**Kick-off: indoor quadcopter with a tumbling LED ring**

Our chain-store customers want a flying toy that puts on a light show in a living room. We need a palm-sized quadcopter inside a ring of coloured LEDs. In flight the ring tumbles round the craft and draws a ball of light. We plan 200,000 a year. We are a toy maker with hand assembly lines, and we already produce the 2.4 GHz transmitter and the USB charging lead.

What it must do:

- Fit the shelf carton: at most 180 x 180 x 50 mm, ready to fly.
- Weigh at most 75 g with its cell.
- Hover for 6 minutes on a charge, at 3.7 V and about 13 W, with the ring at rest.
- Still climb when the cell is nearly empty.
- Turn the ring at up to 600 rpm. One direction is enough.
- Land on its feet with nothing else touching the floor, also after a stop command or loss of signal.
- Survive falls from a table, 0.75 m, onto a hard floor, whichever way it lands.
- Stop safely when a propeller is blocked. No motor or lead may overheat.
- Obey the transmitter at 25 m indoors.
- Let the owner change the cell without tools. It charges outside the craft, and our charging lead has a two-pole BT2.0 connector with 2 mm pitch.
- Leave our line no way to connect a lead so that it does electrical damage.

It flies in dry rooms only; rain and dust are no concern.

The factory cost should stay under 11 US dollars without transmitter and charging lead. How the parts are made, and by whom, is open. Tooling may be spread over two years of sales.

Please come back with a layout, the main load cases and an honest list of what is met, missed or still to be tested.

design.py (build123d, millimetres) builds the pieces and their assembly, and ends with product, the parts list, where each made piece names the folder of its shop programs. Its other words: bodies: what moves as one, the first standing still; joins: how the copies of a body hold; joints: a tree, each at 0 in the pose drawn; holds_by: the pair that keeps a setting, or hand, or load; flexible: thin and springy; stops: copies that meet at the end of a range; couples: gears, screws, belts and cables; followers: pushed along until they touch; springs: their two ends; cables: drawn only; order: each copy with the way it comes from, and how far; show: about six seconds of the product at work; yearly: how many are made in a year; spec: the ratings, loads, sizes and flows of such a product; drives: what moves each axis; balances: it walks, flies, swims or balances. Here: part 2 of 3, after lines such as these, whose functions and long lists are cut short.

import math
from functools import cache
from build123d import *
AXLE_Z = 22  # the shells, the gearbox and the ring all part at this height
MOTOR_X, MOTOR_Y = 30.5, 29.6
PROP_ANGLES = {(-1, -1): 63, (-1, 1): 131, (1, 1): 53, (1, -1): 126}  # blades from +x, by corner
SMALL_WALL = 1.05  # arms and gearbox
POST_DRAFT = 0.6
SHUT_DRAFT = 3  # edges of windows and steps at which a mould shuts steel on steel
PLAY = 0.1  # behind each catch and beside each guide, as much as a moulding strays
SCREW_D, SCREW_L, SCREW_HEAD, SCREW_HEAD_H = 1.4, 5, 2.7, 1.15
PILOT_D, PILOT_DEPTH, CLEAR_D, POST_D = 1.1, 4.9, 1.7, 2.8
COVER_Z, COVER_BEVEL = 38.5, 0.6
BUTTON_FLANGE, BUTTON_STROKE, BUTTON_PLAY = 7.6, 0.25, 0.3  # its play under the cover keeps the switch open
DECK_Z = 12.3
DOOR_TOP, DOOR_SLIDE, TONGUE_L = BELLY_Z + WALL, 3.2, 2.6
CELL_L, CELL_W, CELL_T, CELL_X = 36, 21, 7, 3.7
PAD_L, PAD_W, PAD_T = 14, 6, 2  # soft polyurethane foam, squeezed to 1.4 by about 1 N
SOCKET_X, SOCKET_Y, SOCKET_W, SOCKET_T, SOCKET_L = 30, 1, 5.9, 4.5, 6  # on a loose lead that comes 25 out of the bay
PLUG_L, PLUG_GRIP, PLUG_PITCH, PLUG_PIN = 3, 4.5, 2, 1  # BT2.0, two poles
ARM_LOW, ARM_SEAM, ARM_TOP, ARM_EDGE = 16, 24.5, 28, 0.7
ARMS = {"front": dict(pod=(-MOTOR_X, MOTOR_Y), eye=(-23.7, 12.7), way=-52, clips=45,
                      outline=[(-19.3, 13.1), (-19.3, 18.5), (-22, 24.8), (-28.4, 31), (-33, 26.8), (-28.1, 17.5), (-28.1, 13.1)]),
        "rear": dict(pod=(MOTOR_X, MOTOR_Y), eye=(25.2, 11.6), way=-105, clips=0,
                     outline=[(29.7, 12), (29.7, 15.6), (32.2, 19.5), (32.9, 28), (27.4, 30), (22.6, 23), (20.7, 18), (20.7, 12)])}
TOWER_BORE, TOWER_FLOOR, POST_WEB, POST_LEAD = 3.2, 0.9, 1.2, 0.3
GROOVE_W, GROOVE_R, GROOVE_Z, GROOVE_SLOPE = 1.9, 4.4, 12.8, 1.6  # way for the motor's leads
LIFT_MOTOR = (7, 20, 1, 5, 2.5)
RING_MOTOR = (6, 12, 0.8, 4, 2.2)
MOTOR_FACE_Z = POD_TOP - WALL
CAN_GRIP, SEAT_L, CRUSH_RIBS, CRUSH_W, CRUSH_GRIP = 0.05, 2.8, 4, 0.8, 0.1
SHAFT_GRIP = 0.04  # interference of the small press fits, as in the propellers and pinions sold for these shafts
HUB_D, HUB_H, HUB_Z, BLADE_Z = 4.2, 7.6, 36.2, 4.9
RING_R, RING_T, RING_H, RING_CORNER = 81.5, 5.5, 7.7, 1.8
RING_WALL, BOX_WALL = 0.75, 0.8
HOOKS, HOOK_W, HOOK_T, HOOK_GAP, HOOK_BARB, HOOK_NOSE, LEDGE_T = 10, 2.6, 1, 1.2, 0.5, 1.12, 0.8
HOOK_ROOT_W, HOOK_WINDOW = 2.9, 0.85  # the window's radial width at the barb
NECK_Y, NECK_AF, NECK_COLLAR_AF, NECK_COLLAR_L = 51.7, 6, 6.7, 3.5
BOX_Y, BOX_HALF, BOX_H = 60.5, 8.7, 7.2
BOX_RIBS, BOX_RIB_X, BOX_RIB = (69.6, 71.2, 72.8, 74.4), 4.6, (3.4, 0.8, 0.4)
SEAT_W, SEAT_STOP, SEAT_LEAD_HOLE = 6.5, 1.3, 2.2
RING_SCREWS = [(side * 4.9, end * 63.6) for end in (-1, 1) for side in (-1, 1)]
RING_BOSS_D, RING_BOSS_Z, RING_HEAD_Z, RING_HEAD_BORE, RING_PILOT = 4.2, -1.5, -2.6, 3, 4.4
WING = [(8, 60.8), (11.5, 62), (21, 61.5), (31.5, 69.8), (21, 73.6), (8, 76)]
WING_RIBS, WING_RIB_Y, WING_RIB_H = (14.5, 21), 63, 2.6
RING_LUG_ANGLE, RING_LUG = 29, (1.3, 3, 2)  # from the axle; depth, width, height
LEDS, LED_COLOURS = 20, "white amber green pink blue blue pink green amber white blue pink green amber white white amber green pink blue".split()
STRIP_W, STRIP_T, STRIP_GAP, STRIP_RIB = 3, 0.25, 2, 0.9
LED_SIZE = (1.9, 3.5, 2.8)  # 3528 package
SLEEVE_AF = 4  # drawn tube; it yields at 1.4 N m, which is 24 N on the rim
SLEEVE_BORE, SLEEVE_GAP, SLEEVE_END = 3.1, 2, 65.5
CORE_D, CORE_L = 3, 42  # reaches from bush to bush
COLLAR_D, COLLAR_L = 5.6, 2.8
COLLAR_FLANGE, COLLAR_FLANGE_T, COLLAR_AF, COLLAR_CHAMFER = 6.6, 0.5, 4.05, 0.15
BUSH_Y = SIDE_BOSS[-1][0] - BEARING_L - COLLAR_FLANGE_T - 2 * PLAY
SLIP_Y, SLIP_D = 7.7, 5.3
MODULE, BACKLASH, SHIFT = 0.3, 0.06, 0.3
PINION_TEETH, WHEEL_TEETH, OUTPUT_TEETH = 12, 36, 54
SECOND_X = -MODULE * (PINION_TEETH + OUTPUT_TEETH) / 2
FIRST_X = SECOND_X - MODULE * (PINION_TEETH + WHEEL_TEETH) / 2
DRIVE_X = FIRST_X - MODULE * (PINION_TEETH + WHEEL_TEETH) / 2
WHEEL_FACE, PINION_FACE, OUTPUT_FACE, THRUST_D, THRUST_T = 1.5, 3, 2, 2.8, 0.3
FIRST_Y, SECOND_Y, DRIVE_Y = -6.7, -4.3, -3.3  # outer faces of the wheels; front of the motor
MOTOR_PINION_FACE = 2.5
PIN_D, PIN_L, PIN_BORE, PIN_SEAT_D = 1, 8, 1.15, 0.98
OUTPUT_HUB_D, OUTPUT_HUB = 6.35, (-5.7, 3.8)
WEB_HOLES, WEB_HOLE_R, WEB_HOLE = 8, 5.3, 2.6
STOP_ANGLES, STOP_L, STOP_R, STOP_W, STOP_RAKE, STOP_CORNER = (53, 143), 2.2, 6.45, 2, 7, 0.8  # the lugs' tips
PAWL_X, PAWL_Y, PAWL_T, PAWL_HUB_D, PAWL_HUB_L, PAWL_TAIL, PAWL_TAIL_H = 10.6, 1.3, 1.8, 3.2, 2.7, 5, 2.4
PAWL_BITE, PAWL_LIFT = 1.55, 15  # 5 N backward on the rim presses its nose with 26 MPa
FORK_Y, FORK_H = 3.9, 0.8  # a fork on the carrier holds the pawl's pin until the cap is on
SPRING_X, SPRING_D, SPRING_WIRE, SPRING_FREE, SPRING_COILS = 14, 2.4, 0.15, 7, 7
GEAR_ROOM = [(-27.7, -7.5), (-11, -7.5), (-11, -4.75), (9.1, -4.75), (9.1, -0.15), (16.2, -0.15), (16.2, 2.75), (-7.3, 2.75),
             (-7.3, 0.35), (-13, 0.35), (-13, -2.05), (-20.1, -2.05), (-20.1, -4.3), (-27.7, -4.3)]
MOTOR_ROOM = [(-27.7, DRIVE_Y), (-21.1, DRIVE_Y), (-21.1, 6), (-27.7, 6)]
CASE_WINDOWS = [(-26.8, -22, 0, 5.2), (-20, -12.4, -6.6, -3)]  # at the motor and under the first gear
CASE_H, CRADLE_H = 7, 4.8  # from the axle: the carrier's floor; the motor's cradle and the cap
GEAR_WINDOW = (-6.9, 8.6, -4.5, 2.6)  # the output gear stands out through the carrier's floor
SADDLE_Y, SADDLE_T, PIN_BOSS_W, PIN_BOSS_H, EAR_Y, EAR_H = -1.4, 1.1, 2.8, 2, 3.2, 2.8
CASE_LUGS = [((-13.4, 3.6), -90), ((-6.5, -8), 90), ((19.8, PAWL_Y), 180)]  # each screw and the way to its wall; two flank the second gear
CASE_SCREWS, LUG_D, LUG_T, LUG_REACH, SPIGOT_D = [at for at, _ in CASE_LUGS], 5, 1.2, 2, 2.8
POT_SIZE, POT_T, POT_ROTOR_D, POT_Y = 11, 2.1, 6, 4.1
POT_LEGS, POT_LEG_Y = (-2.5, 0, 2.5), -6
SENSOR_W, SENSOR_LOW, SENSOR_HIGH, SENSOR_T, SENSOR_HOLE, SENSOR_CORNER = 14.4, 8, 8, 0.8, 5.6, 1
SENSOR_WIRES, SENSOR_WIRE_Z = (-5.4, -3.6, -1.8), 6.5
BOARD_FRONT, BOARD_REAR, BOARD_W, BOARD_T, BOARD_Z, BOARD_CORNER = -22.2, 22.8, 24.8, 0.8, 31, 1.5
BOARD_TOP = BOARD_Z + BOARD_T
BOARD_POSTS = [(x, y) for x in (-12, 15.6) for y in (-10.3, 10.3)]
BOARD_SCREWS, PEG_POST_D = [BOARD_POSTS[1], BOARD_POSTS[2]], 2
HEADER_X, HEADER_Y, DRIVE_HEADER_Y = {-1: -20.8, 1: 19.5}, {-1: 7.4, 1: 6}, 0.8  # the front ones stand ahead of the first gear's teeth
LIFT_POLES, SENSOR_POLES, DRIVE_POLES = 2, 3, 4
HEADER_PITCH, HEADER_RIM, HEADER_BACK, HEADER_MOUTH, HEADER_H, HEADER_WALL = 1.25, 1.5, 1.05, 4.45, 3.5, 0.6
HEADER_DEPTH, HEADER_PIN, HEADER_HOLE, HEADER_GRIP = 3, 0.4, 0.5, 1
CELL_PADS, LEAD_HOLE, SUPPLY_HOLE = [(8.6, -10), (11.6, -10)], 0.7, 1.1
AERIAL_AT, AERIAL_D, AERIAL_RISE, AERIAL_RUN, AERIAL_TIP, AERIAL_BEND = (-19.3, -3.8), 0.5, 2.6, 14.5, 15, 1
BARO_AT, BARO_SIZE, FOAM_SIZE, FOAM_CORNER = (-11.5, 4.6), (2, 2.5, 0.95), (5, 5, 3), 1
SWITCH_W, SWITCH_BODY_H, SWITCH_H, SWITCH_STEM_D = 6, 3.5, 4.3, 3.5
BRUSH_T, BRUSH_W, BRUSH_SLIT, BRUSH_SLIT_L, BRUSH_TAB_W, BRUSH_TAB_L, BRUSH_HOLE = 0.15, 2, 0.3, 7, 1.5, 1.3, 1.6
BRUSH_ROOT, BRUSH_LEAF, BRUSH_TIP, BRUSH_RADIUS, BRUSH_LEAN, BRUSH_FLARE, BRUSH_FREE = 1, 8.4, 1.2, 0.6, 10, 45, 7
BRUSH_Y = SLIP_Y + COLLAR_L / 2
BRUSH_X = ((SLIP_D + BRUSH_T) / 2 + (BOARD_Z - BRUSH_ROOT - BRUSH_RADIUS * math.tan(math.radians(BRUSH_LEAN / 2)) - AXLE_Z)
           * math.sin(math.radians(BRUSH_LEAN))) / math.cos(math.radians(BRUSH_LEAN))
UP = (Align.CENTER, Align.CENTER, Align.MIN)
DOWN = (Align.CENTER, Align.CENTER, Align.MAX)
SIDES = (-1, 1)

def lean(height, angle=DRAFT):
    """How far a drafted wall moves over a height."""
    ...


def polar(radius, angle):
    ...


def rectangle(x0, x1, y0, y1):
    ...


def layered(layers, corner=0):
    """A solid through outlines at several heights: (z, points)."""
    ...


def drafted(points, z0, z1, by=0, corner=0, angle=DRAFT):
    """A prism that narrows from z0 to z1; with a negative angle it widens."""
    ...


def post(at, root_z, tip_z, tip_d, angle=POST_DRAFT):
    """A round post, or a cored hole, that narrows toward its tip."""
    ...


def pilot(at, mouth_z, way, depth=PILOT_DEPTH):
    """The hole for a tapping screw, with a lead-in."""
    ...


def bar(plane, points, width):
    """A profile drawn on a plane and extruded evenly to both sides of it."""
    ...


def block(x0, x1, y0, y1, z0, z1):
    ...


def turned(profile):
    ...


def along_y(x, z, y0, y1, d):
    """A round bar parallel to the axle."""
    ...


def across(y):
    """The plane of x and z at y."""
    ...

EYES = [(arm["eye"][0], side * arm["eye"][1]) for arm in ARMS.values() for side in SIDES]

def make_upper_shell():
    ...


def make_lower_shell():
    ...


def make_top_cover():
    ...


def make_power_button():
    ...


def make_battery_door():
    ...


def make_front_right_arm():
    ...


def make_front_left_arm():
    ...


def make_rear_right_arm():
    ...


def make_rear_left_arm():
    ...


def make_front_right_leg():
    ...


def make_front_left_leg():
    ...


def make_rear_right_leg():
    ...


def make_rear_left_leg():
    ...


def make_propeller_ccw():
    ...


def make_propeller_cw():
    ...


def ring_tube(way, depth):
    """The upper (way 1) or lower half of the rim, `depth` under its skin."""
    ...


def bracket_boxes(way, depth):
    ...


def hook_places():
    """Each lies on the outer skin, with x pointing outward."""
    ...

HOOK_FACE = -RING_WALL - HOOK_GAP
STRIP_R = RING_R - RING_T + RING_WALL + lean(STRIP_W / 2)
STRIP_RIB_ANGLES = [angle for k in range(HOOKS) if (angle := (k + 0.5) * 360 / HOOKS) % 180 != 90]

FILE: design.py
def hook_windows(way):
    """The steel that forms each barb (way 1) or ledge comes in through these."""
    catch = -LEDGE_T - PLAY
    half = HOOK_ROOT_W / 2 - lean(RING_H / 2 - catch, SHUT_DRAFT) if way > 0 else HOOK_W / 2 + 0.2
    face, flare = HOOK_FACE - lean(RING_H - catch), lean(RING_H - catch, SHUT_DRAFT)
    with BuildPart() as windows:
        with Locations(*hook_places()):
            if way > 0:
                add(layered([(catch, rectangle(HOOK_FACE, HOOK_FACE + HOOK_WINDOW, -half, half)), (RING_H, rectangle(face, HOOK_FACE + HOOK_WINDOW + flare, -half - flare, half + flare))]))
            else:
                add(block(HOOK_FACE, -RING_WALL - 0.02, -half, half, -RING_H, -LEDGE_T))
    return windows.part


def hexagon(af, y0, y1):
    with BuildPart() as solid:
        with BuildSketch(across((y0 + y1) / 2)):
            RegularPolygon(af / 2, 6, major_radius=False)
        extrude(amount=abs(y1 - y0) / 2, both=True)
    return solid.part


def ring_half(way):
    floor = BOX_H / 2 - BOX_WALL
    with BuildPart() as half:
        add(ring_tube(way, 0))
        add(bracket_boxes(way, 0))
        if way < 0:
            with BuildPart():  # wings that brace the brackets, and their ribs
                add(drafted(WING, 0, -RING_WALL, angle=0))
                for x in WING_RIBS:
                    reach = math.sqrt((RING_R - RING_T + 0.9) ** 2 - x * x)
                    add(bar(Plane.YZ.offset(x), [(WING_RIB_Y, -PLAY), (WING_RIB_Y, -RING_WALL), (reach, -WING_RIB_H), (reach, -PLAY)], RING_WALL))
                mirror(about=Plane.YZ)
                mirror(about=Plane.XZ)
        else:
            with Locations(*[(side * BOX_RIB_X, end * y, BOX_H / 2) for side in SIDES for end in SIDES for y in BOX_RIBS]):
                Box(*BOX_RIB)
            for angle in [end * 90 + side * RING_LUG_ANGLE for side in SIDES for end in SIDES]:  # lugs by which the cover is prised off
                with Locations(Location((*polar(RING_R - RING_T, angle), 0), (0, 0, angle))):
                    add(drafted(rectangle(-RING_LUG[0], RING_WALL / 2, -RING_LUG[1] / 2, RING_LUG[1] / 2), 0, RING_LUG[2], angle=4))
        add(ring_tube(way, RING_WALL), mode=Mode.SUBTRACT)
        add(bracket_boxes(way, BOX_WALL), mode=Mode.SUBTRACT)
        with Locations(*[Rotation(0, 0, angle) for angle in STRIP_RIB_ANGLES]):  # ribs that keep the strip on the inner wall, midway up
            back, edge, low = STRIP_R + STRIP_T + PLAY, STRIP_W / 2 + PLAY, RING_H / 2 - RING_WALL + 0.25
            outline = [(STRIP_R - 0.2, edge), (STRIP_R - 0.2, low - 0.4), (back, low), (back + STRIP_RIB + PLAY, low), (back + STRIP_RIB, 0.6), (back + 0.25, 0.6), (back, 1), (back, edge)]
            add(bar(Plane.XZ, [(r, way * z) for r, z in outline], STRIP_RIB))
        for end in SIDES:
            with BuildPart():  # the neck round the axle, with its collar
                add([hexagon(NECK_AF, end * NECK_Y, end * (BOX_Y + BOX_WALL / 2)), hexagon(NECK_COLLAR_AF, end * NECK_Y, end * (NECK_Y + NECK_COLLAR_L))])
                add(drafted(rectangle(-5, 5, end * NECK_Y, end * (BOX_Y + 2)), 0, way * 5), mode=Mode.INTERSECT)
            add(drafted(rectangle(-SEAT_W / 2, SEAT_W / 2, end * (BOX_Y + BOX_WALL / 2), end * (SLEEVE_END + SEAT_STOP)), way * (floor + PLAY), 0))  # socket and end stop
        for x, y in RING_SCREWS:  # bosses, each tied to the socket
            if way > 0:
                add([post((x, y), floor + PLAY, RING_BOSS_Z, POST_D), block(0, x, y - 1, y + 1, 0, floor + PLAY)])
                add(pilot((x, y), RING_BOSS_Z, 1, RING_PILOT), mode=Mode.SUBTRACT)
            else:
                add(post((x, y), -floor - PLAY, RING_BOSS_Z, RING_BOSS_D))
                add([post((x, y), RING_HEAD_Z, RING_BOSS_Z, CLEAR_D), post((x, y), -BOX_H / 2, RING_HEAD_Z, RING_HEAD_BORE)], mode=Mode.SUBTRACT)
        add([hexagon(SLEEVE_AF - SHAFT_GRIP, end * (NECK_Y - 1), end * SLEEVE_END) for end in SIDES], mode=Mode.SUBTRACT)
        add([along_y(0, 0, end * (SLEEVE_END - 1), end * (SLEEVE_END + SEAT_STOP + PLAY), SEAT_LEAD_HOLE) for end in SIDES], mode=Mode.SUBTRACT)
    return half.part


def make_ring_channel():
    with BuildPart() as channel:
        add(ring_half(-1))
        add(hook_windows(-1), mode=Mode.SUBTRACT)
        with Locations(*hook_places()):  # ledges
            add(block(HOOK_FACE + PLAY, -RING_WALL / 2, -HOOK_W / 2 - 0.15, HOOK_W / 2 + 0.15, -LEDGE_T, 0))
        add(block(-STRIP_GAP / 2 + PLAY, STRIP_GAP / 2 - PLAY, -STRIP_R + 0.3, -STRIP_R - 0.7, -BOX_H / 2 + 0.3, -0.6))  # key between the strip's ends
    return channel.part


def make_ring_cover():
    catch, back = -LEDGE_T - PLAY, HOOK_FACE - HOOK_T
    with BuildPart() as cover:
        add(ring_half(1))
        with Locations(*hook_places()):  # hooks
            with BuildPart(mode=Mode.PRIVATE) as hook:
                add(bar(Plane.XZ, [(back - 2 * PLAY, BOX_H / 2 - 0.3), (back + 0.05, catch - HOOK_NOSE), (HOOK_FACE - 0.15, catch - HOOK_NOSE), (HOOK_FACE + HOOK_BARB, catch - 0.3),
                                   (HOOK_FACE + HOOK_BARB, catch), (HOOK_FACE, catch), (HOOK_FACE, BOX_H / 2 - 0.3)], HOOK_ROOT_W))
                add(drafted(rectangle(-6, 0, -HOOK_ROOT_W / 2, HOOK_ROOT_W / 2), RING_H / 2, -RING_H / 2, angle=SHUT_DRAFT), mode=Mode.INTERSECT)
            add(hook.part)
        add(hook_windows(1), mode=Mode.SUBTRACT)
    return cover.part


def make_led_strip():
    with BuildPart() as strip:
        with BuildSketch(Plane.XZ):
            with Locations((STRIP_R + STRIP_T / 2, 0)):
                Rectangle(STRIP_T, STRIP_W)
        revolve(axis=Axis.Z)
        add(block(-STRIP_GAP / 2, STRIP_GAP / 2, -RING_R, 0, -STRIP_W, STRIP_W), mode=Mode.SUBTRACT)
    return strip.part


def make_led():
    with BuildPart() as led:
        Box(*LED_SIZE, align=(Align.MIN, Align.CENTER, Align.CENTER))
    return led.part


# ---------------------------------------------------------------- axle and ring drive; round pieces lie along their own z
def make_axle_sleeve():
    with BuildPart() as sleeve:
        with BuildSketch():
            RegularPolygon(SLEEVE_AF / 2, 6, major_radius=False)
            Circle(SLEEVE_BORE / 2, mode=Mode.SUBTRACT)
        extrude(amount=SLEEVE_END - SLEEVE_GAP / 2)
    return sleeve.part


def make_axle_core():
    with BuildPart() as core:
        Cylinder(CORE_D / 2, CORE_L)
    return core.part


def make_collar():
    """The bush that runs in a side boss."""
    with BuildPart() as collar:
        Cylinder(COLLAR_FLANGE / 2, COLLAR_FLANGE_T, align=UP)
        Cylinder(COLLAR_D / 2, COLLAR_L, align=UP)
        chamfer(collar.edges().group_by(Axis.Z)[-1], COLLAR_CHAMFER)
        with BuildSketch():
            RegularPolygon(COLLAR_AF / 2, 6, major_radius=False)
        extrude(amount=COLLAR_L, mode=Mode.SUBTRACT)
    return collar.part


def make_slip_ring():
    with BuildPart() as ring:
        Cylinder(SLIP_D / 2, COLLAR_L, align=UP)
        chamfer(ring.edges().group_by(Axis.Z)[-1], COLLAR_CHAMFER)
        with BuildSketch():
            RegularPolygon(COLLAR_AF / 2, 6, major_radius=False)
        extrude(amount=COLLAR_L, mode=Mode.SUBTRACT)
    return ring.part


def toothed(teeth, shift, z0, z1):
    """Involute teeth of 20 degrees, the first on +x."""
    pitch = MODULE * teeth / 2
    base, tip, root = pitch * math.cos(math.radians(20)), pitch + MODULE * (1 + shift - 0.1 * (shift > 0)), pitch - MODULE * (1.25 - shift)
    involute = lambda r: math.degrees(math.tan(a := math.acos(min(base / r, 1))) - a)
    thick = MODULE * (math.pi / 2 + 2 * shift * math.tan(math.radians(20))) - BACKLASH / 2
    half = lambda r: math.degrees(thick / 2 / pitch) + involute(pitch) - involute(r)
    radii, step = (root, (max(root, base) + tip) / 2, tip), 360 / teeth
    with BuildPart() as wheel:
        with BuildSketch(Plane.XY.offset(z0)):
            with BuildLine(mode=Mode.PRIVATE) as tooth:
                rising, falling = [polar(r, -half(r)) for r in radii], [polar(r, half(r)) for r in radii[::-1]]
                ThreePointArc(*rising)
                Line(rising[-1], falling[0])
                ThreePointArc(*falling)
                Line(falling[-1], polar(root, step - half(root)))
            make_face([edge.rotate(Axis.Z, k * step) for k in range(teeth) for edge in tooth.edges()])
        extrude(amount=z1 - z0)
    return wheel.part


def make_motor_pinion():
    bore = (RING_MOTOR[2] - SHAFT_GRIP) / 2
    with BuildPart() as pinion:
        add(toothed(PINION_TEETH, SHIFT, 0, MOTOR_PINION_FACE))
        add(turned([(0, 0), (bore, 0), (bore, MOTOR_PINION_FACE - 0.2), (bore + 0.2, MOTOR_PINION_FACE), (0, MOTOR_PINION_FACE)]), mode=Mode.SUBTRACT)
    return pinion.part


def make_compound_gear():
    with BuildPart() as gear:
        add(toothed(WHEEL_TEETH, -SHIFT, 0, WHEEL_FACE))
        add(toothed(PINION_TEETH, SHIFT, WHEEL_FACE, WHEEL_FACE + PINION_FACE))
        Cylinder(THRUST_D / 2, THRUST_T, align=DOWN)
        Cylinder(PIN_BORE / 2, 4 * PINION_FACE, mode=Mode.SUBTRACT)
    return gear.part


def lug_flank(radial, clear=0):
    """A point on the face of a lug that meets the pawl: along the lug and across it."""
    return radial, STOP_W / 2 - 0.2 + lean(STOP_R - radial, STOP_RAKE) + clear


def make_output_gear():
    low, high = OUTPUT_HUB
    with BuildPart() as gear:
        add(toothed(OUTPUT_TEETH, -SHIFT, -OUTPUT_FACE, 0))
        add(post((0, 0), -OUTPUT_FACE, low, OUTPUT_HUB_D))
        add(post((0, 0), 0, high, OUTPUT_HUB_D))
        with BuildSketch() as lug:  # the lugs that park the ring level or upright; the round corner lifts the pawl
            root, back = OUTPUT_HUB_D / 2 - 0.8, lug_flank(STOP_R)[1] - STOP_W
            with Locations(*[Rotation(0, 0, -angle) for angle in STOP_ANGLES]):
                Polygon((root, back), (STOP_R, back), lug_flank(STOP_R), lug_flank(root), align=None)
            fillet([lug.vertices().sort_by_distance(Vector(STOP_R, back).rotate(Axis.Z, -angle))[0] for angle in STOP_ANGLES], STOP_CORNER)
        extrude(amount=STOP_L)
        with BuildSketch():
            angles = [STOP_ANGLES[0] + k * 360 / WEB_HOLES for k in range(WEB_HOLES)]
            with Locations(*[polar(WEB_HOLE_R, -angle) for angle in angles if angle not in STOP_ANGLES]):
                Circle(WEB_HOLE / 2)
        extrude(amount=-OUTPUT_FACE, mode=Mode.SUBTRACT)
        for side in SIDES:  # a socket for each sleeve; the web between them keeps plus from minus
            with BuildSketch(Plane.XY.offset(side * SLEEVE_GAP / 2)):
                RegularPolygon((SLEEVE_AF - SHAFT_GRIP) / 2, 6, major_radius=False)
            extrude(amount=side * 6, mode=Mode.SUBTRACT)
        Cylinder(CORE_D / 2 + PLAY / 2, 2 * SLEEVE_GAP, mode=Mode.SUBTRACT)
    return gear.part


def make_pawl():
    """About its pivot; its own -y is up in the product."""
    def near_lug(radial, back):
        (ux, uz), (vx, vz) = polar(radial, STOP_ANGLES[0]), polar(back, STOP_ANGLES[0] - 90)
        return ux + vx - PAWL_X, -uz - vz

    half, peg = PAWL_TAIL_H / 2, SPRING_X - PAWL_X
    with BuildPart() as pawl:
        with BuildSketch():
            Polygon(near_lug(*lug_flank(STOP_R - PAWL_BITE, 0.03)), near_lug(*lug_flank(STOP_R + 0.15, 0.03)), (0.6, -half), (PAWL_TAIL, -half), (PAWL_TAIL, half),
                    (peg + 0.5, half), (peg + 0.4, half + 1), (peg - 0.4, half + 1), (peg - 0.5, half), (-0.8, half), align=None)
        extrude(amount=PAWL_T / 2, both=True)
        Cylinder(PAWL_HUB_D / 2, PAWL_HUB_L)
        Cylinder(PIN_BORE / 2, PAWL_HUB_L, mode=Mode.SUBTRACT)
    return pawl.part


SPRING_Z = AXLE_Z - CASE_H + SMALL_WALL
SPRING_FITTED = AXLE_Z - PAWL_TAIL_H / 2 - SPRING_Z


def make_pawl_spring():
    with BuildPart() as spring:
        Cylinder(SPRING_D / 2, SPRING_FITTED, align=UP)
        Cylinder(SPRING_D / 2 - SPRING_WIRE, SPRING_FITTED, align=UP, mode=Mode.SUBTRACT)
    return spring.part


GEAR_MIDDLE = (WHEEL_FACE + PINION_FACE - THRUST_T) / 2
PINS = [(FIRST_X, FIRST_Y + GEAR_MIDDLE), (SECOND_X, SECOND_Y + GEAR_MIDDLE), (PAWL_X, PAWL_Y)]


def make_pin():
    with BuildPart() as pin:
        Cylinder(PIN_D / 2, PIN_L, align=UP)
        chamfer(pin.edges().filter_by(GeomType.CIRCLE), 0.1)
    return pin.part


def case_room(way, depth):
    """The carrier (way -1) or the cap as a solid, `depth` under its skin; the cap is open over the gears."""
    with BuildPart() as room:
        for outline, high in ((GEAR_ROOM, CASE_H - depth if way < 0 else CRADLE_H), (MOTOR_ROOM, CRADLE_H - depth)):
            add(drafted(outline, 0, way * high, depth - SMALL_WALL))
    return room.part


def case_seats():
    """For the motor's can, which slides in from behind with its pinion, the output gear's hub and the three pins."""
    can, length = RING_MOTOR[:2]
    return [along_y(DRIVE_X, 0, DRIVE_Y + 0.2, DRIVE_Y + length, can - CAN_GRIP), along_y(DRIVE_X, 0, DRIVE_Y - 1.2, DRIVE_Y + 0.15, can - 1.2),
            along_y(0, 0, OUTPUT_HUB[0] - 0.5, OUTPUT_HUB[1] + 0.5, OUTPUT_HUB_D + 2.5 * PLAY),
            *[along_y(x, 0, y - PIN_L / 2 - 0.05, y + PIN_L / 2 + 0.05, PIN_SEAT_D) for x, y in PINS]]


def case_half(way):
    """What carrier (way -1) and cap have alike, about the axle: walls, seats and lugs."""
    with BuildPart() as case:
        add(case_room(way, 0))
        for x, y in PINS:
            add(drafted(rectangle(x - PIN_BOSS_W / 2, x + PIN_BOSS_W / 2, y - PIN_L / 2 - SMALL_WALL, y + PIN_L / 2 + SMALL_WALL), 0, way * PIN_BOSS_H))
        with BuildSketch():
            for at, angle in CASE_LUGS:
                with Locations(Vector(at) + Vector(polar(LUG_REACH / 2, angle))):
                    SlotCenterToCenter(LUG_REACH, LUG_D, rotation=angle)
        extrude(amount=way * LUG_T)
        add(case_room(way, SMALL_WALL), mode=Mode.SUBTRACT)
        add(drafted(rectangle(MOTOR_ROOM[0][0] - 0.4, MOTOR_ROOM[1][0] + 0.4, SADDLE_Y - SADDLE_T / 2, SADDLE_Y + SADDLE_T / 2), way * (CRADLE_H - SMALL_WALL / 2), 0, angle=POST_DRAFT))
        add(case_seats(), mode=Mode.SUBTRACT)
        for window, high in zip(CASE_WINDOWS, (CRADLE_H, CASE_H) if way < 0 else (CRADLE_H,)):
            add(drafted(rectangle(*window), way * (high - SMALL_WALL - PLAY), way * (high + PLAY), corner=1, angle=0), mode=Mode.SUBTRACT)
        with BuildSketch():  # the rear lug places the case; the others are slotted
            hole = CLEAR_D if way > 0 else SPIGOT_D + PLAY
            with Locations(*CASE_SCREWS[:-1]):
                SlotCenterToCenter(3 * PLAY, hole)
            with Locations(CASE_SCREWS[-1]):
                Circle(hole / 2)
        extrude(amount=way * LUG_T, mode=Mode.SUBTRACT)
    return case.part


def make_gear_carrier():
    sensor = POT_Y + POT_T
    with BuildPart() as carrier:
        add(case_half(-1))
        add(block(*GEAR_WINDOW, -CASE_H + SMALL_WALL + PLAY, -CASE_H - 1), mode=Mode.SUBTRACT)
        add(post((SPRING_X, PAWL_Y), -CASE_H + PLAY, -CASE_H + SMALL_WALL + 1.6, SPRING_D - 2 * SPRING_WIRE - 0.4, 3))
        for side in SIDES:
            add(block(PAWL_X + side * PIN_SEAT_D / 2, PAWL_X + side * PIN_BOSS_W / 2, FORK_Y + PLAY, PAWL_Y + PIN_L / 2 + SMALL_WALL, 0, FORK_H))
        for side in SIDES:  # the sensor board rides on the axle; slotted ears keep it from turning
            add(block(side * (POT_SIZE / 2 + 0.4), side * (SENSOR_W / 2 + PLAY + SMALL_WALL), EAR_Y, sensor + SENSOR_T + PLAY + SMALL_WALL, -EAR_H, 0))
            add(block(0, side * (SENSOR_W / 2 + PLAY), sensor - PLAY, sensor + SENSOR_T + PLAY, -EAR_H - 1, 1), mode=Mode.SUBTRACT)
    return carrier.part


def make_gear_cap():
    with BuildPart() as cap:
        add(case_half(1))
        add(block(PAWL_X - PIN_BOSS_W, PAWL_X + PIN_BOSS_W, FORK_Y, PAWL_Y + PIN_L, 0, CRADLE_H), mode=Mode.SUBTRACT)
        add(drafted(rectangle(SPRING_X + 0.3, GEAR_ROOM[5][0] + 0.4, PAWL_Y - 0.6, PAWL_Y + 0.6), CRADLE_H, PAWL_TAIL_H / 2))  # stop for the pawl's tail
    return cap.part


# ---------------------------------------------------------------- electrics
def poles(count):
    return [(k - (count - 1) / 2) * HEADER_PITCH for k in range(count)]


def at_header(end, y):
    return Location((HEADER_X[end], y, BOARD_Z), (0, 0, 90 - 90 * end))


CORNERS = list(PROP_ANGLES)
MOTOR_HEADERS = [(end, side * HEADER_Y[end]) for end, side in CORNERS]
DRIVE_HEADER, SENSOR_HEADER = (-1, DRIVE_HEADER_Y), (1, 0)
HEADERS = {**dict.fromkeys(MOTOR_HEADERS, LIFT_POLES), DRIVE_HEADER: DRIVE_POLES, SENSOR_HEADER: SENSOR_POLES}


def make_flight_board():
    with BuildPart() as board:
        with BuildSketch():
            with Locations(((BOARD_FRONT + BOARD_REAR) / 2, 0)):
                RectangleRounded(BOARD_REAR - BOARD_FRONT, BOARD_W, BOARD_CORNER)
            with Locations(*BOARD_POSTS):
                Circle(CLEAR_D / 2, mode=Mode.SUBTRACT)
            with Locations((BRUSH_X, BRUSH_Y), (BRUSH_X, -BRUSH_Y)):
                Circle(BRUSH_HOLE / 2, mode=Mode.SUBTRACT)
            with Locations(AERIAL_AT):
                Circle(LEAD_HOLE / 2, mode=Mode.SUBTRACT)
            with Locations(*[(HEADER_X[end], y + pole) for (end, y), count in HEADERS.items() for pole in poles(count)]):
                Circle(HEADER_HOLE / 2, mode=Mode.SUBTRACT)
        extrude(amount=BOARD_T)
    return board.part


def make_sensor_board():
    with BuildPart() as board:
        with BuildSketch():
            with Locations((0, (SENSOR_HIGH - SENSOR_LOW) / 2)):
                RectangleRounded(SENSOR_W, SENSOR_HIGH + SENSOR_LOW, SENSOR_CORNER)
            Circle(SENSOR_HOLE / 2, mode=Mode.SUBTRACT)
        extrude(amount=SENSOR_T)
    return board.part

def make_potentiometer_body():
    with BuildPart() as body:
        with BuildSketch() as outline:
            Rectangle(POT_SIZE, POT_SIZE)
            chamfer(outline.vertices().group_by(Axis.Y)[-1], 3)
            Circle(POT_ROTOR_D / 2 + 0.03, mode=Mode.SUBTRACT)
        extrude(amount=POT_T)
        with Locations(*[(x, POT_LEG_Y, 0) for x in POT_LEGS]):
            Box(0.9, 1.4, 0.2, align=UP)
    return body.part


def make_potentiometer_rotor():
    with BuildPart() as rotor:
        with BuildSketch(Plane.XY.offset(PLAY)):
            Circle(POT_ROTOR_D / 2)
            RegularPolygon(COLLAR_AF / 2, 6, major_radius=False, mode=Mode.SUBTRACT)
        extrude(amount=POT_T - PLAY)
    return rotor.part


def make_brush():
    """Hangs from the underside of the board, on z = 0."""
    corner = BRUSH_ROOT + lean(BRUSH_RADIUS, BRUSH_LEAN / 2)
    leaf = BRUSH_LEAF + lean(BRUSH_RADIUS, BRUSH_LEAN / 2) + lean(BRUSH_RADIUS, BRUSH_FLARE / 2)
    knee = Vector(0, -corner) + Vector(polar(leaf, -90 - BRUSH_LEAN))
    tip = knee + Vector(polar(BRUSH_TIP + lean(BRUSH_RADIUS, BRUSH_FLARE / 2), -90 - BRUSH_LEAN + BRUSH_FLARE))
    with BuildPart() as brush:
        with BuildSketch(Plane.XZ):
            with BuildLine():
                FilletPolyline((0, BRUSH_TAB_L), (0, -corner), knee, tip, radius=BRUSH_RADIUS)
            trace(line_width=BRUSH_T)
        extrude(amount=BRUSH_W / 2, both=True)
        for side in SIDES:
            add(block(-1, 1, side * BRUSH_TAB_W / 2, side * BRUSH_W, 0, 2 * BRUSH_TAB_L), mode=Mode.SUBTRACT)
        with Locations(Location((knee.X, 0, knee.Y), (0, BRUSH_LEAN, 0))):
            Box(BRUSH_W, BRUSH_SLIT, 2 * BRUSH_SLIT_L, mode=Mode.SUBTRACT)
    return brush.part


def make_aerial():
    """A quarter wave at 2.4 GHz, from the underside of the board."""
    with BuildPart() as aerial:
        with BuildLine() as path:
            FilletPolyline((0, 0, 0), (0, 0, AERIAL_RISE), (-AERIAL_RUN, 0, AERIAL_RISE), (-AERIAL_RUN, AERIAL_TIP, AERIAL_RISE), radius=AERIAL_BEND)
        with BuildSketch():
            Circle(AERIAL_D / 2)
        sweep(path=path.line)
    return aerial.part


def make_barometer():
    with BuildPart() as chip:
        Box(*BARO_SIZE, align=UP)
    return chip.part


def make_barometer_foam():
    with BuildPart() as foam:
        with BuildSketch():
            RectangleRounded(*FOAM_SIZE[:2], FOAM_CORNER)
        extrude(amount=FOAM_SIZE[2])
    return foam.part


def make_cell_pad():
    with BuildPart() as pad:
        with BuildSketch():
            RectangleRounded(PAD_L, PAD_W, FOAM_CORNER)
        extrude(amount=PAD_T)
    return pad.part


def make_switch_body():
    side = SWITCH_W / 2
    with BuildPart() as body:
        Box(SWITCH_W, SWITCH_W, SWITCH_BODY_H, align=UP)
        with Locations((0, 0, SWITCH_BODY_H)):
            Cylinder(SWITCH_STEM_D / 2 + PLAY, 2 * (0.8 + BUTTON_STROKE), mode=Mode.SUBTRACT)
        with GridLocations(2 * side + 1.4, 4.5, 2, 2):
            Box(1.6, 0.7, 0.3, align=UP)
    return body.part


def make_switch_stem():
    with BuildPart() as stem:
        with Locations((0, 0, SWITCH_H)):
            Cylinder(SWITCH_STEM_D / 2, SWITCH_H - SWITCH_BODY_H + 0.8, align=DOWN)
        chamfer(stem.edges().group_by(Axis.Z)[-1], 0.15)
    return stem.part


def motor_can(can, length, shaft, _, nose):
    with BuildPart() as motor:
        Cylinder(can / 2, length, align=DOWN)
        fillet(motor.edges().group_by(Axis.Z)[-1], 0.4)
        Cylinder(nose / 2, 0.5, align=UP)
        with Locations((0, 0, -length)):
            Cylinder(can / 2 - 0.5, 0.8, mode=Mode.SUBTRACT)
        with PolarLocations(can * 0.3, 3, 90):
            Cylinder(0.35, 1.2, mode=Mode.SUBTRACT)
        with Locations((0, 0, 0.5)):
            Cylinder(shaft / 2 + 0.03, length - 1.5, align=DOWN, mode=Mode.SUBTRACT)
    return motor.part


def motor_shaft(_, length, shaft, reach, __):
    with BuildPart() as rod:
        with Locations((0, 0, reach)):
            Cylinder(shaft / 2, reach + length - 3, align=DOWN)
        chamfer(rod.edges().group_by(Axis.Z)[-1], 0.1)
    return rod.part


def make_lift_motor_can():
    return motor_can(*LIFT_MOTOR)


def make_lift_motor_shaft():
    return motor_shaft(*LIFT_MOTOR)


def make_ring_motor_can():
    return motor_can(*RING_MOTOR)


def make_ring_motor_shaft():
    return motor_shaft(*RING_MOTOR)


def make_cell():
    with BuildPart() as cell:
        Box(CELL_L, CELL_W, CELL_T, align=UP)
        fillet(cell.edges().filter_by(Axis.X), 1.8)
        chamfer(cell.faces().filter_by(Axis.X).edges(), 0.6)
    return cell.part


def make_battery_socket():
    mouth = -SOCKET_L / 2
    with BuildPart() as socket:
        Box(SOCKET_W, SOCKET_L, SOCKET_T)
        with Locations((0, mouth, 0)):
            Box(SOCKET_W - 1.2, 2 * PLUG_L, SOCKET_T - 1.4, mode=Mode.SUBTRACT)
            with Locations((0, 0, SOCKET_T / 2)):
                Box(1.2, 2 * PLUG_L, 2, mode=Mode.SUBTRACT)  # keyway
        add([along_y(side * PLUG_PITCH / 2, 0, mouth + 0.4, mouth + PLUG_L, PLUG_PIN) for side in SIDES])
    return socket.part


def make_battery_plug():
    """The split contacts in its two holes grip the socket's pins."""
    with BuildPart() as plug:
        Box(SOCKET_W - 1.2 - PLAY, PLUG_L - PLAY, SOCKET_T - 1.4 - PLAY, align=(Align.CENTER, Align.MIN, Align.CENTER))
        Box(SOCKET_W, PLUG_GRIP, SOCKET_T - 0.6, align=(Align.CENTER, Align.MAX, Align.CENTER))
        add(block(-0.5, 0.5, 0, PLUG_L - PLAY, 0, SOCKET_T / 2 - 0.3))  # key
        add([along_y(side * PLUG_PITCH / 2, 0, 0, PLUG_L, PLUG_PIN - SHAFT_GRIP) for side in SIDES], mode=Mode.SUBTRACT)
    return plug.part


def contacts(count, start, end, diameter):
    with BuildPart() as pins:
        with Locations(*[Plane((start, y, -HEADER_H / 2), z_dir=(1, 0, 0)) for y in poles(count)]):
            Cylinder(diameter / 2, end - start, align=UP)
    return pins.part


def header(count):
    """Hangs under the board, on z = 0, with its solder pins on x = 0 and its mouth toward +x."""
    half, floor = poles(count)[-1] + HEADER_RIM, HEADER_MOUTH - HEADER_DEPTH
    with BuildPart() as socket:
        add(block(-HEADER_BACK, HEADER_MOUTH, -half, half, -HEADER_H, 0))
        add(block(floor, HEADER_MOUTH, HEADER_WALL - half, half - HEADER_WALL, HEADER_WALL - HEADER_H, -HEADER_WALL), mode=Mode.SUBTRACT)
        add(block(floor, HEADER_MOUTH, -0.5, 0.5, -HEADER_H, -1), mode=Mode.SUBTRACT)  # keyway
        add(contacts(count, floor, HEADER_MOUTH - 0.5, HEADER_PIN))
        with Locations(*[(0, y) for y in poles(count)]):
            Cylinder(HEADER_PIN / 2, BOARD_T + 0.8, align=UP)
    return socket.part


def lead_plug(count):
    """As it sits in its socket; its crimped contacts grip the pins."""
    half, nose, wall = poles(count)[-1] + HEADER_RIM, HEADER_MOUTH - HEADER_DEPTH + PLAY, HEADER_WALL + PLAY / 2
    with BuildPart() as plug:
        add(block(nose, HEADER_MOUTH, wall - half, half - wall, wall - HEADER_H, -wall))
        add(block(HEADER_MOUTH, HEADER_MOUTH + HEADER_GRIP, -half, half, 0.2 - HEADER_H, -wall))
        add(block(nose, HEADER_MOUTH, -0.4, 0.4, 0.2 - HEADER_H, -1))  # key
        add(contacts(count, nose, HEADER_MOUTH, HEADER_PIN - SHAFT_GRIP), mode=Mode.SUBTRACT)
    return plug.part


def make_motor_socket():
    return header(LIFT_POLES)


def make_motor_plug():
    return lead_plug(LIFT_POLES)


def make_ring_motor_socket():
    return header(DRIVE_POLES)


def make_ring_motor_plug():
    return lead_plug(DRIVE_POLES)


def make_sensor_socket():
    return header(SENSOR_POLES)


def make_sensor_plug():
    return lead_plug(SENSOR_POLES)


def make_screw():
    with BuildPart() as screw:
        add(turned([(0, -SCREW_L), (0.15, -SCREW_L), (SCREW_D / 2, 1.1 - SCREW_L), (SCREW_D / 2, 0), (SCREW_HEAD / 2, 0), (SCREW_HEAD / 2, 0.65), (0.95, SCREW_HEAD_H), (0, SCREW_HEAD_H)]))
        with Locations((0, 0, SCREW_HEAD_H)), PolarLocations(0, 2, angular_range=180):
            Box(1.5, 0.35, 1.3, mode=Mode.SUBTRACT)
    return screw.part


def on_axle(x, y, turn=0, way=1):
    """A piece's z along +y (or -y), its x along x, then turned about its axis."""
    return Location((x, y, AXLE_Z), (-90 * way, 0, 0)) * Rotation(0, 0, turn)


CELL_Z, SOCKET_Z = DOOR_TOP, DOOR_TOP + SOCKET_T / 2
LED_PLACES = {colour: [Location((*polar(STRIP_R + STRIP_T, (k + 0.5) * 360 / LEDS), AXLE_Z), (0, 0, (k + 0.5) * 360 / LEDS)) for k in range(LEDS) if LED_COLOURS[k] == colour]
              for colour in LED_COLOURS}


def at_pod(corner, z, turn=0):
    return Location((corner[0] * MOTOR_X, corner[1] * MOTOR_Y, z), (0, 0, turn))


def at_arm(corner):
    return at_pod(corner, 0, corner[1] * ARMS["front" if corner[0] < 0 else "rear"]["clips"])


if __name__ == "__main__":
    can, shaft, screw, collar, pin, led = make_lift_motor_can(), make_lift_motor_shaft(), make_screw(), make_collar(), make_pin(), make_led()
    sleeve, compound, brush, cw, ccw = make_axle_sleeve(), make_compound_gear(), make_brush(), make_propeller_cw(), make_propeller_ccw()
    slip_ring, socket, plug = make_slip_ring(), make_motor_socket(), make_motor_plug()
    centre = Location((0, 0, AXLE_Z))
    assembly = Compound(children=[
        Location((0, 0, 0)) * make_lower_shell(),  # Lower shell-1
        Location((0, 0, 0)) * make_upper_shell(),  # Upper shell-1
        Location((0, 0, 0)) * make_top_cover(),  # Top cover-1
        Location((0, 0, BOARD_TOP + SWITCH_H)) * make_power_button(),  # Power button-1
        Location((0, 0, 0)) * make_battery_door(),  # Battery door-1
        at_arm((-1, -1)) * make_front_left_arm(),  # Front left arm-1
        at_arm((-1, 1)) * make_front_right_arm(),  # Front right arm-1
        at_arm((1, 1)) * make_rear_right_arm(),  # Rear right arm-1
        at_arm((1, -1)) * make_rear_left_arm(),  # Rear left arm-1
        at_arm((-1, -1)) * make_front_left_leg(),  # Front left leg-1
        at_arm((-1, 1)) * make_front_right_leg(),  # Front right leg-1
        at_arm((1, 1)) * make_rear_right_leg(),  # Rear right leg-1
        at_arm((1, -1)) * make_rear_left_leg(),  # Rear left leg-1
        *[at_pod(c, MOTOR_FACE_Z) * can for c in CORNERS],  # Lift motor can
        *[at_pod(c, MOTOR_FACE_Z) * shaft for c in CORNERS],  # Lift motor shaft
        *[at_pod(c, HUB_Z, PROP_ANGLES[c]) * cw for c in CORNERS[::2]],  # Propeller CW
        *[at_pod(c, HUB_Z, PROP_ANGLES[c]) * ccw for c in CORNERS[1::2]],  # Propeller CCW
        centre * make_ring_channel(),  # Ring channel-1
        centre * make_ring_cover(),  # Ring cover-1
        centre * make_led_strip(),  # LED strip-1
        *[place * led for place in LED_PLACES["white"]],  # White LED
        *[place * led for place in LED_PLACES["amber"]],  # Amber LED
        *[place * led for place in LED_PLACES["green"]],  # Green LED
        *[place * led for place in LED_PLACES["pink"]],  # Pink LED
        *[place * led for place in LED_PLACES["blue"]],  # Blue LED
        on_axle(0, 0) * make_axle_core(),  # Axle core-1
        *[on_axle(0, side * SLEEVE_GAP / 2, 90 - 90 * side, side) * sleeve for side in SIDES],  # Axle sleeve
        *[on_axle(0, side * BUSH_Y, way=side) * collar for side in SIDES],  # Collar
        *[on_axle(0, side * SLIP_Y, way=side) * slip_ring for side in SIDES],  # Slip ring
        on_axle(0, 0) * make_output_gear(),  # Output gear-1
        on_axle(FIRST_X, FIRST_Y) * compound,  # Compound gear-1
        on_axle(SECOND_X, SECOND_Y, 180 / PINION_TEETH) * compound,  # Compound gear-2
        on_axle(DRIVE_X, FIRST_Y - 0.5, 180 / PINION_TEETH) * make_motor_pinion(),  # Motor pinion-1
        on_axle(DRIVE_X, DRIVE_Y, way=-1) * make_ring_motor_can(),  # Ring motor can-1
        on_axle(DRIVE_X, DRIVE_Y, way=-1) * make_ring_motor_shaft(),  # Ring motor shaft-1
        *[on_axle(x, y - PIN_L / 2) * pin for x, y in PINS],  # Pin
        on_axle(PAWL_X, PAWL_Y) * make_pawl(),  # Pawl-1
        Location((SPRING_X, PAWL_Y, SPRING_Z)) * make_pawl_spring(),  # Pawl spring-1
        centre * make_gear_carrier(),  # Gear carrier-1
        centre * make_gear_cap(),  # Gear cap-1
        on_axle(0, POT_Y + POT_T + SENSOR_T, way=-1) * make_sensor_board(),  # Sensor board-1
        on_axle(0, POT_Y + POT_T, way=-1) * make_potentiometer_body(),  # Potentiometer body-1
        on_axle(0, POT_Y + POT_T, way=-1) * make_potentiometer_rotor(),  # Potentiometer rotor-1
        Location((0, 0, BOARD_Z)) * make_flight_board(),  # Flight board-1
        *[Location((BRUSH_X, side * BRUSH_Y, BOARD_Z)) * brush for side in SIDES],  # Brush
        *[at_header(*place) * socket for place in MOTOR_HEADERS],  # Motor socket
        *[at_header(*place) * plug for place in MOTOR_HEADERS],  # Motor plug
        at_header(*DRIVE_HEADER) * make_ring_motor_socket(),  # Ring motor socket-1
        at_header(*DRIVE_HEADER) * make_ring_motor_plug(),  # Ring motor plug-1
        at_header(*SENSOR_HEADER) * make_sensor_socket(),  # Sensor socket-1
        at_header(*SENSOR_HEADER) * make_sensor_plug(),  # Sensor plug-1
        Location((*AERIAL_AT, BOARD_Z)) * make_aerial(),  # Aerial-1
        Location((*BARO_AT, BOARD_TOP)) * make_barometer(),  # Barometer-1
        Location((*BARO_AT, BOARD_TOP)) * make_barometer_foam(),  # Barometer foam-1
        Location((0, 0, BOARD_TOP)) * make_switch_body(),  # Switch body-1
        Location((0, 0, BOARD_TOP)) * make_switch_stem(),  # Switch stem-1
        Location((CELL_X, 0, CELL_Z)) * make_cell(),  # Cell-1
        Location((CELL_X, 0, DECK_Z - PAD_T)) * make_cell_pad(),  # Cell pad-1
        Location((SOCKET_X, SOCKET_Y, SOCKET_Z)) * make_battery_socket(),  # Battery socket-1
        Location((SOCKET_X, SOCKET_Y - SOCKET_L / 2, SOCKET_Z)) * make_battery_plug(),  # Battery plug-1
        *[Location((*eye, ARM_LOW - TOWER_FLOOR), (180, 0, 0)) * screw for eye in EYES],  # Screw
        *[Location((*at, AXLE_Z + LUG_T)) * screw for at in CASE_SCREWS],  # Screw
        *[Location((*at, BOARD_TOP)) * screw for at in BOARD_SCREWS],  # Screw
        *[Location((*at, AXLE_Z + RING_HEAD_Z), (180, 0, 0)) * screw for at in RING_SCREWS],  # Screw
    ])


# ---------------------------------------------------------------- wiring
PLUG_Z = BOARD_Z - HEADER_H / 2


def into_plug(end, y, straight):
    """The last stretch of a lead, into the back of its plug."""
    back = HEADER_X[end] + end * (HEADER_MOUTH + HEADER_GRIP)
    return [((back + end * straight, y, PLUG_Z), (-end, 0, 0)), ((back, y, PLUG_Z), (-end, 0, 0))]


def motor_lead(corner, k):
    """From under the motor, up the pod's groove, along the arm, past its post and in a loop to its plug."""
    (end, side), arm = corner, ARMS["front" if corner[0] < 0 else "rear"]
    (x, y), (ex, ey), pole = arm["pod"], arm["eye"], HEADER_Y[end] + poles(2)[k]
    (ax, ay), (nx, ny) = polar(1, arm["way"]), polar(0.42 * (2 * k - 1), arm["way"] + 90)
    bottom, z = MOTOR_FACE_Z - LIFT_MOTOR[1], 20.4 + 1.2 * k
    bend, rise = 2.5, (LIFT_MOTOR[0] / 2 + GROOVE_R) / 2
    out = lambda reach, height: (x + nx + reach * ax, y + ny + reach * ay, height)
    way = [(out(rise - 2 * bend, bottom + 0.4), (0, 0, -1)), (out(rise - 2 * bend, bottom), (0, 0, -1)), (out(rise - bend, bottom - bend), (ax, ay, 0)),
           (out(rise, bottom), (0, 0, 1)), (out(rise, ARM_LOW + 1.5), (0, 0, 1)),
           (out(rise + 3, z), (ax, ay, 0)), ((ex + end * 2.45, ey + 3, z), (0, -1, 0)), ((ex + end * 2.45, ey, z), (0, -1, 0)),
           ((ex + end * 5.4, ey - 3.2, z + 0.8), (end, -0.15, 0.4)), ((ex + end * (8.4 - 0.5 * k), pole + 0.6, 25.6), (0, -0.25, 1)), *into_plug(end, pole, 1.8 if end < 0 else 3.4)]
    colours = ("blue", "red") if end == side else ("white", "black")  # red or white is plus, on pole 1 of every plug
    return wire(0.8, colours[k], [((px, side * py, pz), (dx, side * dy, dz)) for (px, py, pz), (dx, dy, dz) in way])


def wire(d, colour, way, body="frame"):
    return {"d": d, "finish": colour + " plastic", "through": [[body, list(point), list(heading)] for point, heading in way]}


def drive_lead(k):
    back, x, z = DRIVE_Y + RING_MOTOR[1], DRIVE_X - 0.8 * k, AXLE_Z + 0.5
    return wire(0.5, ("red", "black")[k], [((x, back - 0.4, z), (0, 1, 0)), ((x, back + 0.2, z), (0, 1, 0)), ((x, back + 1.9, z + 1.8), (0, 0, 1)),
                                           ((x - 2.6, back - 0.6, z + 4.9), (-0.6, -0.8, 0.3)), ((x - 5, back - 4.4, z + 5.6), (0, -1, 0.25)),
                                           *into_plug(-1, DRIVE_HEADER_Y - poles(2)[k], 0.6)])


def cell_lead(k):
    x, end, z = SOCKET_X + PLUG_PITCH * (k - 0.5), SOCKET_Y - SOCKET_L / 2 - PLUG_GRIP, SOCKET_Z + 1.4 * k - 0.3
    return wire(1.3, ("red", "black")[k], [((CELL_X + CELL_L / 2, -9.8, z), (1, -0.5, 0)), ((x - 4, end - 4, z), (1, 0, 0)), ((x, end, SOCKET_Z), (0, 1, 0))])


def supply_lead(k):
    """From the loose socket up through the deck, and in a slack loop through the tail to the board."""
    x, y, z, (px, py) = SOCKET_X + PLUG_PITCH * (k - 0.5), SOCKET_Y + SOCKET_L / 2, ARM_LOW + 1.6 * k, CELL_PADS[k]
    return wire(1.3, ("red", "black")[k], [((x, y, SOCKET_Z), (0, 1, 0)), ((x, y + 4.1, SOCKET_Z + 4.1), (0, 0, 1)), ((x, y, SOCKET_Z + 8.4), (0, -1, 0.1)),
                                           ((x, -1.4, z - 0.6), (0, -1, 0.15)), ((x - 5, -6.4, z), (-1, 0, 0)), ((px + 6, -6.6, z + 0.2), (-1, -0.1, 0.1)),
                                           ((px, py + 1.2, z + 7), (0, -0.3, 1)), ((px, py, BOARD_Z - 1), (0, 0, 1)), ((px, py, BOARD_Z), (0, 0, 1))])


def sensor_lead(k):
    """Along the gearbox, under the rear sockets and back up into its plug."""
    x, y, z, pole = SENSOR_WIRES[k], POT_Y - 0.8 + 0.6 * k, AXLE_Z + SENSOR_WIRE_Z, poles(3)[k]
    bend = POT_Y + POT_T - y
    return wire(0.5, ("red", "yellow", "black")[k], [((x, y + bend, z), (0, -1, 0)), ((x + bend, y, z), (1, 0, 0)), ((8, y, z), (1, 0, 0)), ((17, y + 1.4, z - 2.4), (1, 0, 0)),
                                                     ((24, y + 0.6, z - 3), (1, -0.4, 0)), ((28.8, pole + 0.6, z - 1.4), (0, -0.4, 1)), *into_plug(1, pole, 1.6)])


def strip_lead(side):
    """Soldered into the sleeve's bore; out through the end stop and in a bow to the strip."""
    return wire(0.5, "red" if side < 0 else "black", [((x, side * y, AXLE_Z), (0, side, 0)) for x, y in (
        (SLEEVE_BORE / 2 - 0.25, SLEEVE_END - 4), (0, SLEEVE_END + SEAT_STOP / 2), (-1, SLEEVE_END + 5), (3, STRIP_R - 0.05))], "ring")


def moulded(name, material="ABS", finish="white plastic"):
    return {name: {"folder": name.lower().replace(" ", "_"), "material": material, "finish": finish}}


def copies(name, *numbers):
    return [f"{name}-{n}" for n in numbers]


def put(names, way=(0, 0, 1), travel=30):
    return {"put": [names] if isinstance(names, str) else names, "from": list(way), "travel": travel}


def rolled_in(group, x):
    """A pinion is lowered beside its wheel and rolls down it into its seat."""
    return {"put": [group], "turn": {"at": [x + MODULE * PINION_TEETH / 2, 0, AXLE_Z], "axis": [0, 1, 0], "angle": 17}, "path": [[-0.55, 0, 0.3], [0, 0, 25]]}


def hinge(name, x, y, axis=(0, -1, 0), z=AXLE_Z, **more):
    return {"name": name, "type": "hinge", "on": "frame", "moves": name, "at": [x, y, z], "axis": list(axis), **more}


PLACES = ["Front left", "Front right", "Rear right", "Rear left"]
ROTORS = [place.lower() + " rotor" for place in PLACES]
PROPELLERS = ["Propeller CW-1", "Propeller CCW-1", "Propeller CW-2", "Propeller CCW-2"]
LED_COPIES = [f"{colour.title()} LED-{n + 1}" for colour, places in LED_PLACES.items() for n in range(len(places))]
SOCKETS, PLUGS = [[*copies(f"Motor {half}", 1, 2, 3, 4), f"Ring motor {half}-1", f"Sensor {half}-1"] for half in ("socket", "plug")]
LIFT = "coreless motor 7 x 20, shaft 1, 3.7 V, 48000 rpm"
DRIVE = "coreless motor 6 x 12, shaft 0.8, 3.7 V, 48000 rpm"
STRIP = "LED strip 3.7 V 0.6 W, 3 wide, 20 LEDs in five colours with their resistors"
POT = "hollow-shaft potentiometer 10k, endless, 11 x 11 x 2.1, 4 mm hexagon bore"
SWITCH = "tactile switch 6 x 6 x 4.3, surface mount, 1.6 N"
PICOBLADE = "Molex PicoBlade {}, {} poles at 1.25 mm, keyed, 2 A"
BACK, FORTH, BELOW = (0, -1, 0), (0, 1, 0), (0, 0, -1)
STAGE, LAST_STAGE = WHEEL_TEETH / PINION_TEETH, OUTPUT_TEETH / PINION_TEETH


def rotors(turns):
    return {name: 360 * turns for name in ROTORS}


product = {
    "name": "BK2 mini quadcopter with tumbling LED ring",
    "yearly": 200000,
    "balances": True,
    "pieces": {
        **moulded("Lower shell"), **moulded("Upper shell"), **moulded("Top cover"), **moulded("Power button"), **moulded("Battery door"),
        **{name: piece for place in PLACES for part in (" arm", " leg") for name, piece in moulded(place + part).items()},
        **moulded("Propeller CW", "PP", "black plastic"), **moulded("Propeller CCW", "PP", "black plastic"),
        **moulded("Ring channel", "PP", "frosted clear plastic"), **moulded("Ring cover", "PP", "frosted clear plastic"),
        **moulded("Gear carrier"), **moulded("Gear cap"),
        **moulded("Motor pinion", "acetal (POM)"), **moulded("Compound gear", "PA6"), **moulded("Output gear", "acetal (POM)"), **moulded("Pawl", "PA6"),
        "Axle sleeve": {"folder": "axle_sleeve", "material": "aluminium 6061-T6", "finish": "nickel"},
        "Axle core": {"folder": "axle_core", "material": "PA6-GF30", "finish": "black plastic"},
        "Collar": {"folder": "collar", "material": "brass C360", "finish": "brass"},
        "Slip ring": {"folder": "slip_ring", "material": "brass C360", "finish": "silver"},
        "Pawl spring": {"folder": "pawl_spring", "material": "stainless steel 304", "finish": "stainless steel"},
        "Brush": {"folder": "brush", "material": "phosphor bronze", "finish": "silver", "flexible": True},
        "Aerial": {"folder": "aerial", "material": "copper", "finish": "copper"},
        "Flight board": {"folder": "flight_board", "material": "FR4", "finish": "green"},
        "Sensor board": {"folder": "sensor_board", "material": "FR4", "finish": "green"},
        "Barometer foam": {"folder": "barometer_foam", "material": "foam", "finish": "black foam"},
        "Cell pad": {"folder": "cell_pad", "material": "foam", "finish": "black foam"},
        "Lift motor can": {"bought": LIFT, "material": "steel, nickel plated", "finish": "nickel", "grams": 3.31},
        "Lift motor shaft": {"bought": LIFT, "material": "stainless steel", "finish": "steel", "grams": 0.18},
        "Ring motor can": {"bought": DRIVE, "material": "steel, nickel plated", "finish": "nickel", "grams": 1.33},
        "Ring motor shaft": {"bought": DRIVE, "material": "stainless steel", "finish": "steel", "grams": 0.07},
        "LED strip": {"bought": STRIP, "material": "polyimide", "finish": "white plastic", "grams": 0.55, "flexible": True},
        **{f"{name} LED": {"bought": STRIP, "material": "epoxy", "finish": tint + " plastic", "grams": 0.03}
           for name, tint in (("White", "#ffffff"), ("Amber", "#ffb030"), ("Green", "#30e060"), ("Pink", "#ff50d8"), ("Blue", "#4060ff"))},
        "Potentiometer body": {"bought": POT, "material": "PBT", "finish": "black plastic", "grams": 0.3},
        "Potentiometer rotor": {"bought": POT, "material": "acetal", "finish": "white plastic", "grams": 0.05},
        "Switch body": {"bought": SWITCH, "material": "pa6", "finish": "black plastic", "grams": 0.25},
        "Switch stem": {"bought": SWITCH, "material": "pom", "finish": "grey plastic", "grams": 0.025},
        "Barometer": {"bought": "pressure sensor BMP280, 3 V", "material": "steel lid", "finish": "steel", "grams": 0.01},
        "Cell": {"bought": "lithium polymer pouch cell 702134, 3.7 V, 420 mAh, 25 C, with protection board and thermistor", "material": "foil pouch, lithium polymer", "finish": "silver foil", "grams": 10.7},
        "Battery plug": {"bought": "plug BT2.0, two poles at 2 mm, keyed, 9 A", "material": "PA6", "finish": "white plastic", "grams": 0.12},
        "Battery socket": {"bought": "cable socket BT2.0, two poles at 2 mm, keyed, 9 A", "material": "PA6", "finish": "white plastic", "grams": 0.18},
        "Motor socket": {"bought": PICOBLADE.format("socket 53048", LIFT_POLES), "material": "PA6", "finish": "white plastic", "grams": 0.08},
        "Motor plug": {"bought": PICOBLADE.format("plug 51021", LIFT_POLES), "material": "PA6", "finish": "white plastic", "grams": 0.04},
        "Ring motor socket": {"bought": PICOBLADE.format("socket 53048", DRIVE_POLES), "material": "PA6", "finish": "white plastic", "grams": 0.12},
        "Ring motor plug": {"bought": PICOBLADE.format("plug 51021", DRIVE_POLES), "material": "PA6", "finish": "white plastic", "grams": 0.06},
        "Sensor socket": {"bought": PICOBLADE.format("socket 53048", SENSOR_POLES), "material": "PA6", "finish": "white plastic", "grams": 0.1},
        "Sensor plug": {"bought": PICOBLADE.format("plug 51021", SENSOR_POLES), "material": "PA6", "finish": "white plastic", "grams": 0.05},
        "Pin": {"bought": "ISO2338 1x8"},
        "Screw": {"bought": "TAPPING 1.4x5"},
    },
    "bodies": {
        "frame": ["Lower shell-1"],
        **{name: [f"Lift motor shaft-{k + 1}", PROPELLERS[k]] for k, name in enumerate(ROTORS)},
        "ring": ["Ring channel-1", "Ring cover-1", "LED strip-1", *LED_COPIES, "Axle core-1", *copies("Axle sleeve", 1, 2), *copies("Collar", 1, 2), *copies("Slip ring", 1, 2),
                 "Output gear-1", "Potentiometer rotor-1", *copies("Screw", 10, 11, 12, 13)],
        "second gear": ["Compound gear-2"],
        "first gear": ["Compound gear-1"],
        "ring motor": ["Ring motor shaft-1", "Motor pinion-1"],
        "pawl": ["Pawl-1"],
        "button": ["Power button-1"],
        "switch": ["Switch stem-1"],
    },
    "joins": [
        *[[f"Lift motor can-{k + 1}", f"{place} arm-1", "press"] for k, place in enumerate(PLACES)],
        *[[f"{place} leg-1", f"{place} arm-1", "snap"] for place in PLACES],
        *[[PROPELLERS[k], f"Lift motor shaft-{k + 1}", "press"] for k in range(4)],
        ["Top cover-1", "Upper shell-1", "snap"], ["Battery door-1", "Lower shell-1", "snap"], ["Ring cover-1", "Ring channel-1", "snap"],
        *[[name, "LED strip-1", "solder"] for name in LED_COPIES], ["Motor pinion-1", "Ring motor shaft-1", "press"],
        *[[f"Axle sleeve-{n}", "Output gear-1", "press"] for n in (1, 2)], *[[f"Axle sleeve-{n}", "Axle core-1", "glue"] for n in (1, 2)],
        *[[f"{name}-{n}", f"Axle sleeve-{n}", "solder"] for name in ("Collar", "Slip ring") for n in (1, 2)],  # the solder wets the sleeves' nickel plating
        ["Potentiometer body-1", "Sensor board-1", "solder"],
        *[[name, "Flight board-1", "solder"] for name in ("Brush-1", "Brush-2", "Aerial-1", "Barometer-1", "Switch body-1", *SOCKETS)],
        ["Barometer foam-1", "Flight board-1", "glue"], ["Cell pad-1", "Lower shell-1", "glue"],
        ["Ring motor can-1", "Gear carrier-1", "glue"],  # the cap clamps the can, and a dab of glue keeps it from turning
        ["Battery socket-1", "Battery door-1", "rests"],  # on its loose lead
        *[[plug, socket, "press"] for plug, socket in zip([*PLUGS, "Battery plug-1"], [*SOCKETS, "Battery socket-1"])],  # sprung contacts on pins, parted by hand
    ],
    "joints": [
        *[hinge(name, c[0] * MOTOR_X, c[1] * MOTOR_Y, (0, 0, -c[0] * c[1]), HUB_Z) for name, c in zip(ROTORS, CORNERS)],
        hinge("ring", 0, 0),  # endless forward and only in flight; backward the pawl stops it level or upright
        hinge("second gear", SECOND_X, SECOND_Y), hinge("first gear", FIRST_X, FIRST_Y), hinge("ring motor", DRIVE_X, DRIVE_Y),
        hinge("pawl", PAWL_X, PAWL_Y, FORTH, range=[0, PAWL_LIFT]),
        {"name": "switch", "type": "slide", "on": "frame", "moves": "switch", "at": [0, 0, BOARD_TOP + SWITCH_H], "axis": list(BELOW), "range": [0, BUTTON_STROKE], "holds_by": ["Switch stem-1", "Switch body-1"]},  # its own dome returns it
        {"name": "button", "type": "slide", "on": "switch", "moves": "button", "at": [0, 0, COVER_Z], "axis": list(BELOW), "range": [-BUTTON_PLAY, 0]},  # lies on the stem, but the cover guides it
    ],
    "stops": [{"joint": "pawl", "at": 0, "between": ["Pawl-1", "Gear cap-1"]},
              {"joint": "button", "at": -BUTTON_PLAY, "between": ["Power button-1", "Top cover-1"]},
              {"joint": "button", "at": 0, "between": ["Power button-1", "Switch stem-1"]},
              {"joint": "switch", "at": BUTTON_STROKE, "between": ["Switch stem-1", "Switch body-1"]}],
